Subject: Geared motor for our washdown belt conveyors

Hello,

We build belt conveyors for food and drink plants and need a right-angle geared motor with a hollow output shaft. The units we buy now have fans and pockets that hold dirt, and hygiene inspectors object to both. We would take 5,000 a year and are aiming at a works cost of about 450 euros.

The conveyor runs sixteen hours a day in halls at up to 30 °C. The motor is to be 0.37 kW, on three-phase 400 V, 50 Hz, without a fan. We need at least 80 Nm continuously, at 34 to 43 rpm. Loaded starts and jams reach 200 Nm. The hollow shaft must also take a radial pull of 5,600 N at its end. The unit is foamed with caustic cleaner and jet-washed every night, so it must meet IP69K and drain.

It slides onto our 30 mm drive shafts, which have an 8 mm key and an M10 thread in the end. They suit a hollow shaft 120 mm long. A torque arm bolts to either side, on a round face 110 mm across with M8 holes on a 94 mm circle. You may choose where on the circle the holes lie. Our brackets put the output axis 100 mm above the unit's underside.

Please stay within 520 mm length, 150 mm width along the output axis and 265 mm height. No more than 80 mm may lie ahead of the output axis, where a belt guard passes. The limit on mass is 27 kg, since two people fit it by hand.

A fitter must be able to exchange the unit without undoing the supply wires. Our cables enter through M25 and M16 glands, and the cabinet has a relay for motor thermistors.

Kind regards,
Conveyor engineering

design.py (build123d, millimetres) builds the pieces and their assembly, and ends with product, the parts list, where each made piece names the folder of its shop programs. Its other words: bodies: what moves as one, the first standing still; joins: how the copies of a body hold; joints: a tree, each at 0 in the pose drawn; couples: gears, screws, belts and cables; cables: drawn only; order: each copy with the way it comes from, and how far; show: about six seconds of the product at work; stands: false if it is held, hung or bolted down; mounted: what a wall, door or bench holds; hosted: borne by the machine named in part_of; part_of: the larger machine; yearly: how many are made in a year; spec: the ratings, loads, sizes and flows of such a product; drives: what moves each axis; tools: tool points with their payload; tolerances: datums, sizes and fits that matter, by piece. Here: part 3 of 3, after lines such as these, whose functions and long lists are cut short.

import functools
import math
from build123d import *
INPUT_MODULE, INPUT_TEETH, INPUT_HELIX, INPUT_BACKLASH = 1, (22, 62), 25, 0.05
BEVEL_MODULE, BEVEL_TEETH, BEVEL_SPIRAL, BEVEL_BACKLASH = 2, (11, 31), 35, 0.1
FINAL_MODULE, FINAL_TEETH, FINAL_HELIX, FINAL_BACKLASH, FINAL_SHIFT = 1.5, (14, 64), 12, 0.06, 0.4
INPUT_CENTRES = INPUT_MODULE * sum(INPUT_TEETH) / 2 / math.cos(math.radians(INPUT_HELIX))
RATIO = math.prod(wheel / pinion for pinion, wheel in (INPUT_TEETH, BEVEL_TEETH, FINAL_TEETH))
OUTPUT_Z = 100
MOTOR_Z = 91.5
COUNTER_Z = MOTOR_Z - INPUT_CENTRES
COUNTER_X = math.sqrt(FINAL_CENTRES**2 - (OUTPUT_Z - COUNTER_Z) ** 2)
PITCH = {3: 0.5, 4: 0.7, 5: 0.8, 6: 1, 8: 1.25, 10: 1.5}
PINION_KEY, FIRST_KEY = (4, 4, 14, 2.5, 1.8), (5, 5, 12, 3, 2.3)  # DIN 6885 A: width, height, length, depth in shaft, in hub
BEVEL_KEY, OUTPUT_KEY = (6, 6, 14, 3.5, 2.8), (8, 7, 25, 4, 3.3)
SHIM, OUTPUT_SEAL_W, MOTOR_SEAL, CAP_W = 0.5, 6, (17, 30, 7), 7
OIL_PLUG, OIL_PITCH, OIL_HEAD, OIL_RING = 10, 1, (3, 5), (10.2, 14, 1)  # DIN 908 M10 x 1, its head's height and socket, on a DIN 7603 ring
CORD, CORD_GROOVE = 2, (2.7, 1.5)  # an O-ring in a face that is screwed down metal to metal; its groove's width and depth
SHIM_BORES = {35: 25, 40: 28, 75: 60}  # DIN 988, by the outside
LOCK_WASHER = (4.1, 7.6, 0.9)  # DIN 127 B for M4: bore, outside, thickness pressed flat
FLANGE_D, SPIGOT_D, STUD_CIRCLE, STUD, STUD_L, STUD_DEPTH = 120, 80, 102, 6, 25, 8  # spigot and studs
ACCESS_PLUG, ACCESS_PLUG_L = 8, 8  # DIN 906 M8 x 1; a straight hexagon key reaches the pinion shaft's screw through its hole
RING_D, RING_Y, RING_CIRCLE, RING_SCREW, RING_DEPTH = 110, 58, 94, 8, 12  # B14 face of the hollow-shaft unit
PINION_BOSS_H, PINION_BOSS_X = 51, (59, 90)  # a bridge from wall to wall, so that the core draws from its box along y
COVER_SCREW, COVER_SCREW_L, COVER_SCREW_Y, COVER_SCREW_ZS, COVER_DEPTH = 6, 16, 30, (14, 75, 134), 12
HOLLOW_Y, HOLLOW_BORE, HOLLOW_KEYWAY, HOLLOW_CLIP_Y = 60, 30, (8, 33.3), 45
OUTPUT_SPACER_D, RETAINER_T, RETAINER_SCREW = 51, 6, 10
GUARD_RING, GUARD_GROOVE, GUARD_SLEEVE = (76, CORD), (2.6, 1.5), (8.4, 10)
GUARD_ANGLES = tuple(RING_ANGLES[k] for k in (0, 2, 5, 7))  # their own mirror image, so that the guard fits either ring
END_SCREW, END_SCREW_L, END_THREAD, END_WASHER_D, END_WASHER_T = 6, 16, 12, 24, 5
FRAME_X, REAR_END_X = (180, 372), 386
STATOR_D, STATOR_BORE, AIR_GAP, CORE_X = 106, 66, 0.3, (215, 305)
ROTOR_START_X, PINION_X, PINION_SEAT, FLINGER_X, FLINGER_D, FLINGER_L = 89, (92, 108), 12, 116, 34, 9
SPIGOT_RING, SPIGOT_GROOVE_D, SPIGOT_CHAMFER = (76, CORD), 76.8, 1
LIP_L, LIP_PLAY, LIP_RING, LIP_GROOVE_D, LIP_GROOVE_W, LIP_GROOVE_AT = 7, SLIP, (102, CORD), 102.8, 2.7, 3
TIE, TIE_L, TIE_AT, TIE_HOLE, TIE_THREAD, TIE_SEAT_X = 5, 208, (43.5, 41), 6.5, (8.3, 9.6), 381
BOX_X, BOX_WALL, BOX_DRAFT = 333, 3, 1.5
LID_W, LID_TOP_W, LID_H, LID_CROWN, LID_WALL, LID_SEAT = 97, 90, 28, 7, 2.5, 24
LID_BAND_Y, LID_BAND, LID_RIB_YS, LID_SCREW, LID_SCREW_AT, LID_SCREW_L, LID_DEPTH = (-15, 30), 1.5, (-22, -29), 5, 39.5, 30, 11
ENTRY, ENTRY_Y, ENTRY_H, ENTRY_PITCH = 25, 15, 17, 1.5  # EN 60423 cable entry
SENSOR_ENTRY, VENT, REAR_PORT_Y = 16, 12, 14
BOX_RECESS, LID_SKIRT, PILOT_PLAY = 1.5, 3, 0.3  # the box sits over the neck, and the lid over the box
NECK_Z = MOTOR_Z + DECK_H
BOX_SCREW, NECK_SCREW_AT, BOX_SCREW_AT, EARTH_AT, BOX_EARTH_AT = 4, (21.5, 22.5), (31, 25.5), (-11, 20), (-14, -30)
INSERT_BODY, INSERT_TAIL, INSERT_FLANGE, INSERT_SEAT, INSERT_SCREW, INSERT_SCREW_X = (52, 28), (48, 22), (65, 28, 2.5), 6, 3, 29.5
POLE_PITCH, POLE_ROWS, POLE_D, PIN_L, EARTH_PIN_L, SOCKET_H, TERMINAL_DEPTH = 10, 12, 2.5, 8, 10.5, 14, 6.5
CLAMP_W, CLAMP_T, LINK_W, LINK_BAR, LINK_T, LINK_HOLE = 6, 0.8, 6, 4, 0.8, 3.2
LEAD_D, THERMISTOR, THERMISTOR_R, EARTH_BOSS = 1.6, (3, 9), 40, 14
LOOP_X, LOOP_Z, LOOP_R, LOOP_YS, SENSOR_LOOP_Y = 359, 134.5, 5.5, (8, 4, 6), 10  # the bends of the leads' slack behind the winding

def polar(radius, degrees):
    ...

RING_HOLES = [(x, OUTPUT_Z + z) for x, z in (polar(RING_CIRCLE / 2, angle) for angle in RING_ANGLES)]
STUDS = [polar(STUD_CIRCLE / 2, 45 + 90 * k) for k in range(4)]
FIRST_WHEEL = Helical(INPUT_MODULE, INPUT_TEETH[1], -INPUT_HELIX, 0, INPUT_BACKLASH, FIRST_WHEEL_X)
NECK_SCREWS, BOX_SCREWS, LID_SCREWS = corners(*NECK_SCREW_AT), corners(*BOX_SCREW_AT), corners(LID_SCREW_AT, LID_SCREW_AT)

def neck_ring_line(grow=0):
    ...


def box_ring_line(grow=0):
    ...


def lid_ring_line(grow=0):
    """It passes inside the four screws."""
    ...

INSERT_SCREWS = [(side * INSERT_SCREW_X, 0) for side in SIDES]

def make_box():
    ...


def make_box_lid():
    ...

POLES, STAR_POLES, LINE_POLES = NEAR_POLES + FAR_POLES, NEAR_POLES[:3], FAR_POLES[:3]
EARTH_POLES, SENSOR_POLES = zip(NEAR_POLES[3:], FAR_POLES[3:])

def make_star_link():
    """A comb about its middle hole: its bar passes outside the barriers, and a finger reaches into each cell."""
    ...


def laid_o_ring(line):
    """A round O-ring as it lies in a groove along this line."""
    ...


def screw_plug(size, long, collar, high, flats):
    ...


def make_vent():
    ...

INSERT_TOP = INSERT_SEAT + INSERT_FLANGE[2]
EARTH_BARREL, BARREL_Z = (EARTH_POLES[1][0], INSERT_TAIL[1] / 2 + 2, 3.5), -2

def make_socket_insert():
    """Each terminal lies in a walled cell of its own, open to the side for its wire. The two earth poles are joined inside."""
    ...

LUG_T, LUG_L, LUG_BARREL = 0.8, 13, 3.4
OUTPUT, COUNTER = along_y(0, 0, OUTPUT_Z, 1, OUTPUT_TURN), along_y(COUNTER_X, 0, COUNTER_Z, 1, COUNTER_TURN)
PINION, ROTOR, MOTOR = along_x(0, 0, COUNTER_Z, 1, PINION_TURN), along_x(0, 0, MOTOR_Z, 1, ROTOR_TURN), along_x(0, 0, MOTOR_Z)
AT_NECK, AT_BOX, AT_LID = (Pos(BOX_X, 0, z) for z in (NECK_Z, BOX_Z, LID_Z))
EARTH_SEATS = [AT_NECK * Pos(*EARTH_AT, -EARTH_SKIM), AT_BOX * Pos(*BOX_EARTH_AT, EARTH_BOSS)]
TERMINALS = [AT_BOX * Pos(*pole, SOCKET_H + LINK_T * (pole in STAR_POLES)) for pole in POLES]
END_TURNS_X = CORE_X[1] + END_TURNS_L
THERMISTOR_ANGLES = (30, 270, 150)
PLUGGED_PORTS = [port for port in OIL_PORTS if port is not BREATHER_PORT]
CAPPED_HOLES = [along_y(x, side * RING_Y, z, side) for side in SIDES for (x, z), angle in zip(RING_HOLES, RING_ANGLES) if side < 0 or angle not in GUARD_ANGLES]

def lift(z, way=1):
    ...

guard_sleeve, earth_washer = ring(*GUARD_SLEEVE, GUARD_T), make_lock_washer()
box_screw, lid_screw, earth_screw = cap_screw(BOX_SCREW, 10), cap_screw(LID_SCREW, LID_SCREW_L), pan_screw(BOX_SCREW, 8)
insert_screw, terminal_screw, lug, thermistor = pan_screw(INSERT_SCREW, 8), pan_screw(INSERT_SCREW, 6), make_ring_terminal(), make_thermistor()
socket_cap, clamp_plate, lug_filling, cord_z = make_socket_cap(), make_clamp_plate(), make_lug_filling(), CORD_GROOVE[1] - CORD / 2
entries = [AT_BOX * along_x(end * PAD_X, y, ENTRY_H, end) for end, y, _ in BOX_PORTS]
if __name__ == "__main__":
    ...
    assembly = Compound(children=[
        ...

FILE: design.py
        AT_BOX * lift(-cord_z) * laid_o_ring(box_ring_line),  # Box O-ring-1
        AT_BOX * make_box(),  # Box-1
        *[AT_BOX * Pos(x, y) * lug_filling for x, y in LID_SCREWS],  # Lug filling
        *[AT_BOX * Pos(x, y, BOX_WALL) * box_screw for x, y in BOX_SCREWS],  # Box screw
        AT_BOX * make_socket_insert(),  # Socket insert-1
        *[at * Pos(x, y, INSERT_TOP) * insert_screw for at in (AT_NECK, AT_BOX) for x, y in INSERT_SCREWS],  # Insert screw
        AT_BOX * Pos(*STAR_POLES[1], SOCKET_H) * make_star_link(),  # Star link-1
        *[terminal * clamp_plate for terminal in TERMINALS],  # Clamp plate
        *[terminal * lift(CLAMP_T) * terminal_screw for terminal in TERMINALS],  # Terminal screw
        *[seat * lug for seat in EARTH_SEATS],  # Earth terminal
        *[seat * lift(LUG_T) * earth_washer for seat in EARTH_SEATS],  # Earth lock washer
        *[seat * lift(LUG_T + LOCK_WASHER[2]) * earth_screw for seat in EARTH_SEATS],  # Earth screw
        entries[0] * screw_plug(ENTRY, 6, 29, 3, 5),  # Entry plug-1
        entries[1] * screw_plug(SENSOR_ENTRY, 6, 20, 3, 5),  # Sensor entry plug-1
        entries[2] * make_vent(),  # Vent-1
        AT_LID * lift(LID_SKIRT + cord_z) * laid_o_ring(lid_ring_line),  # Lid O-ring-1
        AT_LID * make_box_lid(),  # Box lid-1
        *[AT_LID * Pos(x, y, LID_SEAT) * lid_screw for x, y in LID_SCREWS],  # Lid screw
    ])


# ---------------------------------------------------------------- product

RED, RED_RUBBER = "#d2141e paint", "#d2141e rubber"
GEAR_STEEL, BEARING_STEEL, STAINLESS = "case-hardening steel 16MnCr5", "bearing steel 100Cr6", "stainless steel 304"
X, Y, Z = [1, 0, 0], [0, 1, 0], [0, 0, 1]
FRONT, NEAR, BELOW = [-1, 0, 0], [0, -1, 0], [0, 0, -1]


def made(name, material, finish, **more):
    return {name: {"folder": name.lower().replace(" ", "_"), "material": material, "finish": finish, **more}}


def bought(what, material, finish, grams, **more):
    return {"bought": what, "material": material, "finish": finish, "grams": grams, **more}


def circlip(what, grams):
    return bought(what, "spring steel", "blackened steel", grams, flexible=True)


def thread(d, pitch, start, end, male=False):
    return {"male": male, "d": d, "pitch": pitch, "from": list(start), "to": list(end)}


def plug_thread(d, pitch, long):
    return [thread(d, pitch, (0, 0, 0), (0, 0, -long), True)]


def copies(name, last, first=1):
    return [f"{name}-{k}" for k in range(first, last + 1)]


def put(names, way=None, travel=None, **more):
    return {"put": [names] if isinstance(names, str) else names, **({"from": way, "travel": travel} if way else {}), **more}


def from_each_side(name, travel, first=1):
    return [put(f"{name}-{first}", NEAR, travel), put(f"{name}-{first + 1}", Y, travel)]


def radial(place, far=1):
    return list(place.x_axis.direction * far)


def by_motor_opening(name, back):
    """In through the register, just high enough for the first wheel's rim, then down to the pinion's axis and along it."""
    return put(name, path=[[back, 0, 0], [0, 0, INPUT_CENTRES - SPIGOT_D / 2 + FIRST_WHEEL.tip_r + 0.5], [60, 0, 0]])


def laid_ring(line):
    long = line().wire().length
    return bought(f"O-ring {round(long / math.pi - CORD)} x {CORD}, EPDM 70, laid in a shaped groove", "rubber EPDM", "black rubber", round(long * 0.0036, 1))


def at_end_turns(angle, radius=THERMISTOR_R, off=THERMISTOR[0] / 2):
    y, z = polar(radius, angle)
    return [END_TURNS_X + off, y, MOTOR_Z + z]


def round_end_turns(angle, way):
    y, z = polar(way, angle + 90)
    return ["housing", at_end_turns(angle), [0, y, z]]


def to_pole(pole):
    return ["housing", [BOX_X + pole[0], pole[1], NECK_Z + BARREL_Z], Z]


def slack_loop(pole, lane, start=END_TURNS_X):
    """From the end turns to the rear and back to a pole, so that the pin insert lifts out of the neck to be wired. The loops are laced into one loom"""
    y, low, high = math.copysign(lane, pole[1]), LOOP_Z - LOOP_R, LOOP_Z + LOOP_R
    rise = BOX_X + pole[0] + NECK_Z + BARREL_Z - high
    way = [(start, low, X), (LOOP_X, low, X), (LOOP_X + LOOP_R, LOOP_Z, Z), *[(x, high, FRONT) for x in (LOOP_X, rise) if x <= LOOP_X]]
    return [*[["housing", [x, y, z], heading] for x, z, heading in way], to_pole(pole)]


def lead(colour, *points, d=LEAD_D):
    return {"d": d, "finish": colour + " plastic", "through": list(points)}


BEAD = math.degrees(THERMISTOR[1] / 2 / THERMISTOR_R)
MOTOR_SET = "frameless induction motor (wound stator and cage rotor), 106 x 90, four-pole three-phase 230/400 V 370 W, class F"
MOTOR_RPM, MOTOR_WATTS, EFFICIENCY = 1400, 370, 0.96
UNIT_TORQUE, RADIAL_LOAD = 200, 5600  # the gear unit's ratings; the motor reaches that torque only as it stalls, at 2.3 times its own rating
OUTPUT_TORQUE = round(MOTOR_WATTS / (MOTOR_RPM * math.pi / 30) * RATIO * EFFICIENCY)

product = {
    "name": "Washdown helical-bevel gearmotor",
    "yearly": 5000,
    "part_of": "belt conveyor",
    "stands": False,
    "mounted": ["Housing-1"],  # it hangs on the conveyor's shaft, and an arm on the housing's tapped holes takes the torque
    "pieces": {
        **made("Housing", "cast iron", RED),
        **made("Cover", "cast iron", RED),
        **made("Cover gasket", "rubber NBR", RED_RUBBER),
        **made("Hollow shaft", "stainless steel 420", "stainless steel"),
        **made("Output wheel", GEAR_STEEL, "steel"),
        **made("Output spacer", "mild steel S235", "steel"),
        **made("Retaining washer", STAINLESS, "stainless steel"),
        **made("Shaft guard", "PP-GF30", "#d2141e plastic"),
        **made("Countershaft", GEAR_STEEL, "steel"),
        **made("Bevel wheel", GEAR_STEEL, "steel"),
        **made("Countershaft spacer", "mild steel S235", "steel"),
        **made("Bevel pinion shaft", GEAR_STEEL, "steel"),
        **made("Pinion spacer", "mild steel S235", "steel"),
        **made("First wheel", GEAR_STEEL, "steel"),
        **made("End washer", "alloy steel 42CrMo4", "steel"),
        **made("Input pinion", GEAR_STEEL, "steel"),
        **made("Drive shield", "cast iron", RED),
        **made("Frame", "aluminium 6063-T6", RED),
        **made("Rear shield", "aluminium A356", RED),
        **made("Nameplate", STAINLESS, "stainless steel"),
        **made("Rotor shaft", "steel C45", "steel"),
        **made("Flinger", "alloy steel 42CrMo4", "steel"),
        **made("Box neck", "aluminium A380", RED),
        **made("Box", "aluminium A380", RED),
        **made("Star link", "brass C260", "brass"),
        **made("Box lid", "aluminium A380", RED),
        **{f"Output bearing {part}": bought("sealed deep-groove ball bearing 6009-2RS, 45 x 75 x 16, with food-grade grease for life", BEARING_STEEL, "ground steel", 122) for part in ("inner", "outer")},
        **{f"Motor bearing {part}": bought("sealed deep-groove ball bearing 6203-2RS, 17 x 40 x 12", BEARING_STEEL, "ground steel", 33) for part in ("inner", "outer")},
        **{f"Pinion bearing {part}": bought("taper roller bearing 30203, 17 x 40 x 13.25", BEARING_STEEL, "ground steel", grams) for part, grams in (("cone", 50), ("cup", 26))},
        **{f"Countershaft bearing {part}": bought("taper roller bearing 30202, 15 x 35 x 11.75", BEARING_STEEL, "ground steel", grams) for part, grams in (("cone", 34), ("cup", 16))},
        "Output seal": bought("rotary shaft seal 45 x 75 x 6, type AS, FKM", "rubber FKM", "black rubber", 28),
        "Motor seal": bought("rotary shaft seal 17 x 30 x 7, type AS, FKM", "rubber FKM", "black rubber", 7),
        "Bore cap": bought("rubber-coated steel end cap 35 x 7, FKM", "rubber FKM", "black rubber", 10),
        "Shield O-ring": {"bought": "ORING 102x2", "material": "rubber EPDM"},
        "Guard O-ring": {"bought": "ORING {}x{}".format(*GUARD_RING), "material": "rubber FKM"},
        "Flange O-ring": {"bought": "ORING {}x{}".format(*SPIGOT_RING), "material": "rubber FKM"},
        "Neck O-ring": laid_ring(neck_ring_line),
        "Box O-ring": laid_ring(box_ring_line),
        "Lid O-ring": laid_ring(lid_ring_line),
        "Lug filling": bought("two-part epoxy casting resin", "epoxy resin", RED, 1.2),
        "Output circlip": circlip("bore circlip DIN 472 75 x 2.5", 19),
        "Countershaft circlip": circlip("bore circlip DIN 472 35 x 1.5", 3.3),
        "Pinion circlip": circlip("bore circlip DIN 472 40 x 1.75", 5),
        "Shield circlip": circlip("bore circlip DIN 472 40 x 1.75", 5),
        "Retaining circlip": bought("bore circlip DIN 472 30 x 1.2, stainless", "stainless spring steel 301", "stainless steel", 2, flexible=True),
        "Rotor circlip": circlip("shaft circlip DIN 471 17 x 1", 0.8),
        "Input pinion circlip": circlip("shaft circlip DIN 471 12 x 1", 0.5),
        **{f"{name} shim": bought(f"shim ring {SHIM_BORES[outside]} x {outside} x {SHIM}, steel, DIN 988", "steel DC01", "steel", grams)
           for name, outside, grams in (("Output", 75, 6.2), ("Countershaft", 35, 1.8), ("Pinion", 40, 2.5), ("Rear", 40, 2.5))},
        "Earth lock washer": bought("spring lock washer M4, DIN 127 B, 4.1 x 7.6 x 0.9", "spring steel", "zinc steel", 0.2),
        "Guard sleeve": bought("compression limiter sleeve for M8, 8.4 x 10 x 3, stainless", STAINLESS, "stainless steel", 0.6),  # carries the screw's load past the plastic
        **{f"{name} key": bought("parallel key DIN6885 A {} x {} x {}, steel C45".format(*key), "steel C45", "bright steel", round(math.prod(key[:3]) * 0.0072, 1))
           for name, key in (("Output", OUTPUT_KEY), ("Bevel wheel", BEVEL_KEY), ("First wheel", FIRST_KEY), ("Input pinion", PINION_KEY))},
        "Wave washer": bought("wave spring washer for bearing 6203, 39.6 x 33.2 x 0.5, 70 N", "spring steel", "bright steel", 1.4, flexible=True),
        "Oil plug": bought("screw plug DIN908 M10x1, stainless", STAINLESS, RED, 7, threads=plug_thread(OIL_PLUG, OIL_PITCH, 8)),
        "Access plug": bought("taper screw plug DIN906 M8x1, steel, with thread sealant", "steel C45", "zinc steel", 2, threads=plug_thread(ACCESS_PLUG, OIL_PITCH, ACCESS_PLUG_L)),
        "Socket cap": bought("push-in cap for a 5 mm hexagon socket, PE", "LDPE", RED, 0.1),
        "Breather": bought("breather valve M10x1, stainless", STAINLESS, "stainless steel", 9, threads=plug_thread(OIL_PLUG, OIL_PITCH, 8)),
        "Sealing ring": bought("flat sealing ring DIN 7603 10 x 14 x 1, aluminium", "aluminium 1050-H14", RED, 0.2),
        "Hole cap": bought("push-in cap for M8 tapped holes, PE", "LDPE", RED, 0.3),
        "Entry plug": bought("blanking plug M25x1.5 with bonded seal, stainless, IP69K", STAINLESS, RED, 30, threads=plug_thread(ENTRY, ENTRY_PITCH, 6)),
        "Sensor entry plug": bought("blanking plug M16x1.5 with bonded seal, stainless, IP69K", STAINLESS, RED, 14, threads=plug_thread(SENSOR_ENTRY, ENTRY_PITCH, 6)),
        "Vent": bought("pressure-equalising PTFE membrane vent M12x1.5, IP69K", STAINLESS, "stainless steel", 12, threads=plug_thread(VENT, ENTRY_PITCH, 6)),
        "Stator core": bought(MOTOR_SET, "electrical steel M400-50A", "steel", 2600),
        "Winding": bought(MOTOR_SET, "copper", "copper", 1400),
        "Rotor core": bought(MOTOR_SET, "electrical steel M400-50A", "steel", 1430),
        "Cage": bought(MOTOR_SET, "aluminium 1050-H14", "aluminium", 310),
        "Thermistor": bought("PTC thermistor DIN 44081, 150 C, epoxy-coated", "epoxy", "blue plastic", 0.3),
        "Pin insert": bought("connector pin insert, 8 poles and 2 leading earth pins, 500 V 16 A, with coded guide posts", "PA6-GF30 V0", "grey plastic", 30),
        "Socket insert": bought("connector socket insert with walled screw terminals, 8 poles and 2 earth terminals, 500 V 16 A, coded", "PA6-GF30 V0", "grey plastic", 65,
                                threads=[thread(INSERT_SCREW, PITCH[INSERT_SCREW], (*pole, SOCKET_H), (*pole, SOCKET_H - TERMINAL_DEPTH)) for pole in POLES]),
        "Clamp plate": bought("wire clamp plate for an M3 terminal, captive on its screw", "steel DC01", "zinc steel", 0.2),
        "Earth terminal": bought("bare ring terminal 1.5 mm2, M4", "copper", "tin", 0.8),
        # End screw, cover screws, studs and tie screws are set with threadlocker, which is not drawn
        "End screw": {"bought": f"ISO4762 M{END_SCREW}x{END_SCREW_L}"},  # 10 Nm
        "Cover screw": {"bought": f"ISO4017 M{COVER_SCREW}x{COVER_SCREW_L}", "material": STAINLESS, "finish": RED},
        "Retaining screw": {"bought": f"ISO4017 M{RETAINER_SCREW}x25", "material": STAINLESS, "finish": "stainless steel", "hosted": True},  # its locking patch to DIN 267-28 is not drawn
        "Guard screw": {"bought": f"ISO7380 M{RING_SCREW}x12", "material": STAINLESS, "finish": RED},
        "Flange stud": {"bought": f"ROD M{STUD}x{STUD_L}", "material": STAINLESS, "finish": RED},
        "Flange nut": {"bought": f"ISO7040 M{STUD}", "material": STAINLESS, "finish": RED},
        "Tie screw": bought(f"motor through-bolt M{TIE} x {TIE_L}, socket head, stainless", STAINLESS, RED, 34, threads=[thread(TIE, PITCH[TIE], (0, 0, 22 - TIE_L), (0, 0, -TIE_L), True)]),
        "Lid screw": {"bought": f"ISO4762 M{LID_SCREW}x{LID_SCREW_L}", "material": STAINLESS, "finish": RED},
        "Neck screw": {"bought": f"ISO4762 M{BOX_SCREW}x10"},
        "Box screw": {"bought": f"ISO4762 M{BOX_SCREW}x10"},
        "Earth screw": {"bought": f"ISO7045 M{BOX_SCREW}x8"},
        "Insert screw": {"bought": f"ISO7045 M{INSERT_SCREW}x8"},
        "Terminal screw": {"bought": f"ISO7045 M{INSERT_SCREW}x6"},
    },
    "bodies": {
        "housing": ["Housing-1"],
        "hollow shaft": ["Hollow shaft-1", "Output key-1", "Output wheel-1", "Output spacer-1", *copies("Output bearing inner", 2),
                         "Retaining circlip-1", "Retaining washer-1", "Retaining screw-1"],
        "countershaft": ["Countershaft-1", "Bevel wheel key-1", "Bevel wheel-1", "Countershaft spacer-1", *copies("Countershaft bearing cone", 2)],
        "bevel pinion": ["Bevel pinion shaft-1", *copies("Pinion bearing cone", 2), "First wheel key-1", "First wheel-1", "Pinion spacer-1", "End washer-1", "End screw-1"],
        "rotor": ["Rotor shaft-1", "Rotor core-1", "Cage-1", *copies("Motor bearing inner", 2), "Rotor circlip-1", "Flinger-1",
                  "Input pinion key-1", "Input pinion-1", "Input pinion circlip-1"],
    },
    "joins": [
        *[[name, "Housing-1", "press"] for name in (*copies("Output seal", 4), *copies("Bore cap", 2), *copies("Hole cap", len(CAPPED_HOLES)))],
        *[[f"Socket cap-{k + 1}", f"Oil plug-{k + 1}", "press"] for k in range(len(PLUGGED_PORTS))],
        *[[name, "Box-1", "glue"] for name in copies("Lug filling", len(LID_SCREWS))],  # it cures onto the primed metal
        *[[name, "Hollow shaft-1", "press"] for name in ("Output wheel-1", *copies("Output bearing inner", 2))],
        *[[name, "Countershaft-1", "press"] for name in ("Bevel wheel-1", *copies("Countershaft bearing cone", 2))],
        *[[name, "Bevel pinion shaft-1", "press"] for name in ("First wheel-1", *copies("Pinion bearing cone", 2))],
        *[[name, "Rotor shaft-1", "press"] for name in ("Input pinion-1", "Flinger-1", *copies("Motor bearing inner", 2), "Rotor core-1")],
        ["Stator core-1", "Frame-1", "press"],  # the frame is warmed to 150 C and shrinks on
        *[[name, "Winding-1", "glue"] for name in copies("Thermistor", 3)],  # laced into the end turns before these are impregnated with resin
        ["Motor seal-1", "Drive shield-1", "press"],
        ["Nameplate-1", "Frame-1", "glue"],
    ],

    "joints": [
        {"name": "output", "type": "hinge", "on": "housing", "moves": "hollow shaft", "at": [0, 0, OUTPUT_Z], "axis": Y},
        {"name": "countershaft", "type": "hinge", "on": "housing", "moves": "countershaft", "at": [COUNTER_X, 0, COUNTER_Z], "axis": Y},
        {"name": "bevel pinion", "type": "hinge", "on": "housing", "moves": "bevel pinion", "at": [sum(PINION_BOSS_X) / 2, 0, COUNTER_Z], "axis": X},
        {"name": "rotor", "type": "hinge", "on": "housing", "moves": "rotor", "at": [sum(CORE_X) / 2, 0, MOTOR_Z], "axis": X},
    ],
    "couples": [
        {"follows": "countershaft", "drive": "output", "ratio": -FINAL_TEETH[1] / FINAL_TEETH[0], "between": ["Countershaft-1", "Output wheel-1"]},
        {"follows": "bevel pinion", "drive": "countershaft", "ratio": -BEVEL_TEETH[1] / BEVEL_TEETH[0], "between": ["Bevel pinion shaft-1", "Bevel wheel-1"]},
        {"follows": "rotor", "drive": "bevel pinion", "ratio": -INPUT_TEETH[1] / INPUT_TEETH[0], "between": ["Input pinion-1", "First wheel-1"]},
    ],
    "drives": [{"joint": "output", "by": ["Stator core-1", "Rotor core-1"], "rated": OUTPUT_TORQUE, "peak": UNIT_TORQUE, "speed": round(6 * MOTOR_RPM / RATIO), "brake": False}],
    "tools": [{"on": "Hollow shaft-1", "at": [0, -HOLLOW_Y, OUTPUT_Z], "payload_kg": 0}],  # it carries no mass: its loads are the torque and the pull in "spec"
    # Supply: 3 x 400 V, 50 Hz, 1 A (4.5 A at start), from a contactor or inverter in the plant's cabinet, where the stop button cuts it
    # and a motor-protective circuit breaker, set to 1 A, guards against short circuit and overload.
    # It enters by the M25 port and ends on the socket insert (16 A); no supply cable is fitted. There is no brake, encoder, fan or board.
    # Motor: six leads of 0.5 mm2 from the winding to the pin insert; the star link joins U2, V2 and W2.
    # Thermistors: three in series, 2.5 V from the cabinet's relay through the M16 port, on the last pair of poles; the earth poles lie between them and the mains.
    # Earth: the supply's conductor has the far earth terminal to itself. One wire joins the near one to the box, and one joins the two
    # leading earth pins to the frame, each on its own screw and a bright seat.
    # Neck, lid, shields and gear housing are bonded to these by their unpainted joint faces, which are screwed down metal to metal.
    "cables": [
        *[lead(colour, *slack_loop(pole, lane)) for row in (LINE_POLES, STAR_POLES) for colour, pole, lane in zip(("brown", "black", "grey"), row, LOOP_YS)],
        *[lead("red", round_end_turns(angle + way * BEAD, way), *slack_loop(pole, SENSOR_LOOP_Y, END_TURNS_X + 14), d=1)
          for angle, way, pole in ((THERMISTOR_ANGLES[0], 1, SENSOR_POLES[1]), (THERMISTOR_ANGLES[2], -1, SENSOR_POLES[0]))],
        *[lead("red", *[round_end_turns(angle, -1) for angle in (start - BEAD, start - 60, start - 120 + BEAD)], d=1) for start in THERMISTOR_ANGLES[:2]],
        *[lead("green", ["housing", list(seat.position + (LUG_L, 0, LUG_BARREL / 2)), X], ["housing", list(end), way], d=2.2)
          for seat, end, way in zip(EARTH_SEATS, (AT_NECK.position + EARTH_BARREL, TERMINALS[3].position + (0, -CLAMP_W / 2, 1.2)), (NEAR, Y))],
    ],
    "order": [
        put("Housing-1"),
        put("Pinion bearing cup-2", FRONT, 160), put("Pinion circlip-2", FRONT, 145), put("Pinion circlip-1", FRONT, 140), put("Pinion shim-1", FRONT, 140),
        put("Pinion bearing cup-1", FRONT, 140),
        {"group": "pinion shaft", "steps": [put("Bevel pinion shaft-1"), put("Pinion bearing cone-1", X, 60), put("Pinion spacer-1", X, 45)]},
        put("@pinion shaft", FRONT, 175),
        # The shaft is held by its teeth through the cover opening, and a draw rod through the access hole pulls the cone and then the wheel home on it.
        by_motor_opening("Pinion bearing cone-2", 27), by_motor_opening("First wheel key-1", 13), by_motor_opening("First wheel-1", 15),
        {"group": "end screw", "steps": [put("End washer-1"), put("End screw-1", X, 20)]},
        by_motor_opening("@end screw", 11), put("Access plug-1", X, 15),
        # The other two wheels are held on a mandrel inside the housing while their shafts are pressed through them; the tools are left out
        put("Bevel wheel-1", path=[[0, 4.2, 0], [-12, 0, -5], [-18, -14, 13], [-90, 0, 0]]),
        {"group": "countershaft", "steps": [put("Countershaft-1"), put("Bevel wheel key-1", radial(COUNTER), 10)]},
        put("@countershaft", NEAR, 110),
        put("Countershaft spacer-1", Y, 40),
        *from_each_side("Countershaft bearing cone", 30), *from_each_side("Countershaft bearing cup", 30), *from_each_side("Countershaft shim", 20),
        *from_each_side("Countershaft circlip", 20), *from_each_side("Bore cap", 15),
        put("Output wheel-1", path=[[-1.4, 0, 3.2], [-19, 0, -9], [-22, 0, -10], [-70, 0, 0]]),
        {"group": "hollow shaft", "steps": [put("Hollow shaft-1"), put("Output key-1", radial(OUTPUT), 10)]},
        put("@hollow shaft", NEAR, 125),
        put("Output spacer-1", Y, 60),
        put(["Output bearing inner-1", "Output bearing outer-1"], NEAR, 40), put(["Output bearing inner-2", "Output bearing outer-2"], Y, 40),
        # The room behind each inner seal and that between each pair are packed two thirds full with food-grade grease, which is not drawn
        *from_each_side("Output shim", 25), *from_each_side("Output circlip", 25), *from_each_side("Output seal", 20), *from_each_side("Output seal", 15, 3),
        put("Cover gasket-1", FRONT, 20), put("Cover-1", FRONT, 20), put(copies("Cover screw", 6), FRONT, 25),
        put(copies("Flange stud", 4), X, 15),
        {"group": "rotor", "steps": [put(["Rotor core-1", "Cage-1"]), put("Rotor shaft-1", X, 225), put(["Motor bearing inner-2", "Motor bearing outer-2"], X, 20)]},
        {"group": "stator", "steps": [put(["Stator core-1", "Winding-1"]), put(copies("Thermistor", 3), X, 10), put("Frame-1", FRONT, 190)]},
        {"group": "rear shield", "steps": [put("Rear shield-1"), put("Shield O-ring-2", FRONT, 10), put("Rear shim-1", FRONT, 20), put("Wave washer-1", FRONT, 20)]},
        {"group": "motor", "steps": [
            put("Drive shield-1"), put(["Motor bearing inner-1", "Motor bearing outer-1"], X, 50), put("Shield circlip-1", X, 40), put("Shield O-ring-1", X, 10),
            put("Flange O-ring-1", FRONT, 15),
            put("@rotor", X, 105), put("Rotor circlip-1", FRONT, 55), put("Motor seal-1", FRONT, 50), put("Flinger-1", FRONT, 40),
            put("Input pinion key-1", radial(ROTOR), 10), put("Input pinion-1", FRONT, 25), put("Input pinion circlip-1", FRONT, 10),
            put("@stator", X, 205), put("@rear shield", X, 20), put(copies("Tie screw", 4), X, 220), put("Nameplate-1", Z, 10)]},
        put("@motor", X, 65),  # the pointed teeth find their gaps, and the rotor turns by itself as its helical pinion slides into mesh
        *[put(f"Flange nut-{k + 1}", path=[[9, 0, 0], [0, y, z]]) for k, (y, z) in enumerate(STUDS)],
        {"group": "neck", "steps": [put("Box neck-1"), put("Neck O-ring-1", BELOW, 10), put("Box O-ring-1", Z, 10)]},
        put("@neck", Z, 15), put(copies("Neck screw", 4), Z, 25),
        # The leads are drawn up through the neck and crimped to the pin insert, which goes in with its short earth wire on it.
        put("Pin insert-1", Z, 20), put(copies("Insert screw", 2), Z, 25),
        put("Earth terminal-1", Z, 15), put("Earth lock washer-1", Z, 15), put("Earth screw-1", Z, 25),
        {"group": "box", "steps": [put("Box-1"), put(copies("Lug filling", len(LID_SCREWS)), in_place="poured"),
                                   put("Earth terminal-2", Z, 30), put("Earth lock washer-2", Z, 30), put("Earth screw-2", Z, 40),
                                   put("Socket insert-1", Z, 45), put(copies("Insert screw", 4, 3), Z, 40),
                                   put("Star link-1", Z, 30), put(copies("Clamp plate", len(POLES)), Z, 30), put(copies("Terminal screw", len(POLES)), Z, 35),
                                   put("Entry plug-1", FRONT, 15), put(["Sensor entry plug-1", "Vent-1"], X, 15)]},
        put("@box", Z, 20), put(copies("Box screw", 4), Z, 50),
        {"group": "lid", "steps": [put("Box lid-1"), put("Lid O-ring-1", BELOW, 10)]},
        put("@lid", Z, 10), put(copies("Lid screw", 4), Z, 45),
        put(copies("Sealing ring", 3), NEAR, 15), put(copies("Sealing ring", 6, 4), Y, 15), put(copies("Sealing ring", 8, 7), FRONT, 15),
        # 0.5 litres of food-grade oil go in by the breather's port, up to the plugs in the cover; the oil is not drawn
        put(copies("Oil plug", 3), NEAR, 20), put([*copies("Oil plug", 5, 4), "Breather-1"], Y, 20), put(copies("Oil plug", 7, 6), FRONT, 20),
        put(copies("Socket cap", 3), NEAR, 10), put(copies("Socket cap", 5, 4), Y, 10), put(copies("Socket cap", 7, 6), FRONT, 10),
        put(copies("Hole cap", len(RING_HOLES)), NEAR, 10), put(copies("Hole cap", len(CAPPED_HOLES), len(RING_HOLES) + 1), Y, 10),
        # The retaining set and the guard are fitted on the conveyor, where the screw draws the driven shaft against the circlip; here they lie in place
        put("Retaining circlip-1", Y, 20), put("Retaining washer-1", Y, 20), put("Retaining screw-1", Y, 40),
        put("Guard O-ring-1", Y, 10), put("Shaft guard-1", Y, 15), put(copies("Guard sleeve", len(GUARD_ANGLES)), Y, 10), put(copies("Guard screw", len(GUARD_ANGLES)), Y, 20),
    ],
    # The shields' spigots centre the rotor in its air gap, and the flinger holds by its press fit alone.
    "tolerances": {
        **{name: {"features": [{"at": [(STATOR_D - LIP_PLAY) / 2, 0, foot + way * land], "size": "js7"} for land in (1, LIP_L - 1)]}
           for name, foot, way in zip(("Drive shield", "Rear shield"), FRAME_X, (1, -1))},
        "Flinger": {"features": [{"at": [0, 0, FLINGER_L / 2], "size": "H7"}]},
    },
    "show": [{"move": {"output": 360}, "seconds": 3, "steady": True}, {"move": {"output": 0}, "seconds": 3, "steady": True}],
    "spec": {
        "grams": 24000, "volts": 400, "watts": MOTOR_WATTS, "ip": 69,  # IP69K
        "size": [454, None, 238],
        "loads": [{"joint": "output", "newton_metres": UNIT_TORQUE}, {"on": "Hollow shaft-1", "newtons": RADIAL_LOAD, "way": [0, 0, -1], "at": [0, -HOLLOW_Y, OUTPUT_Z]}],
    },
}
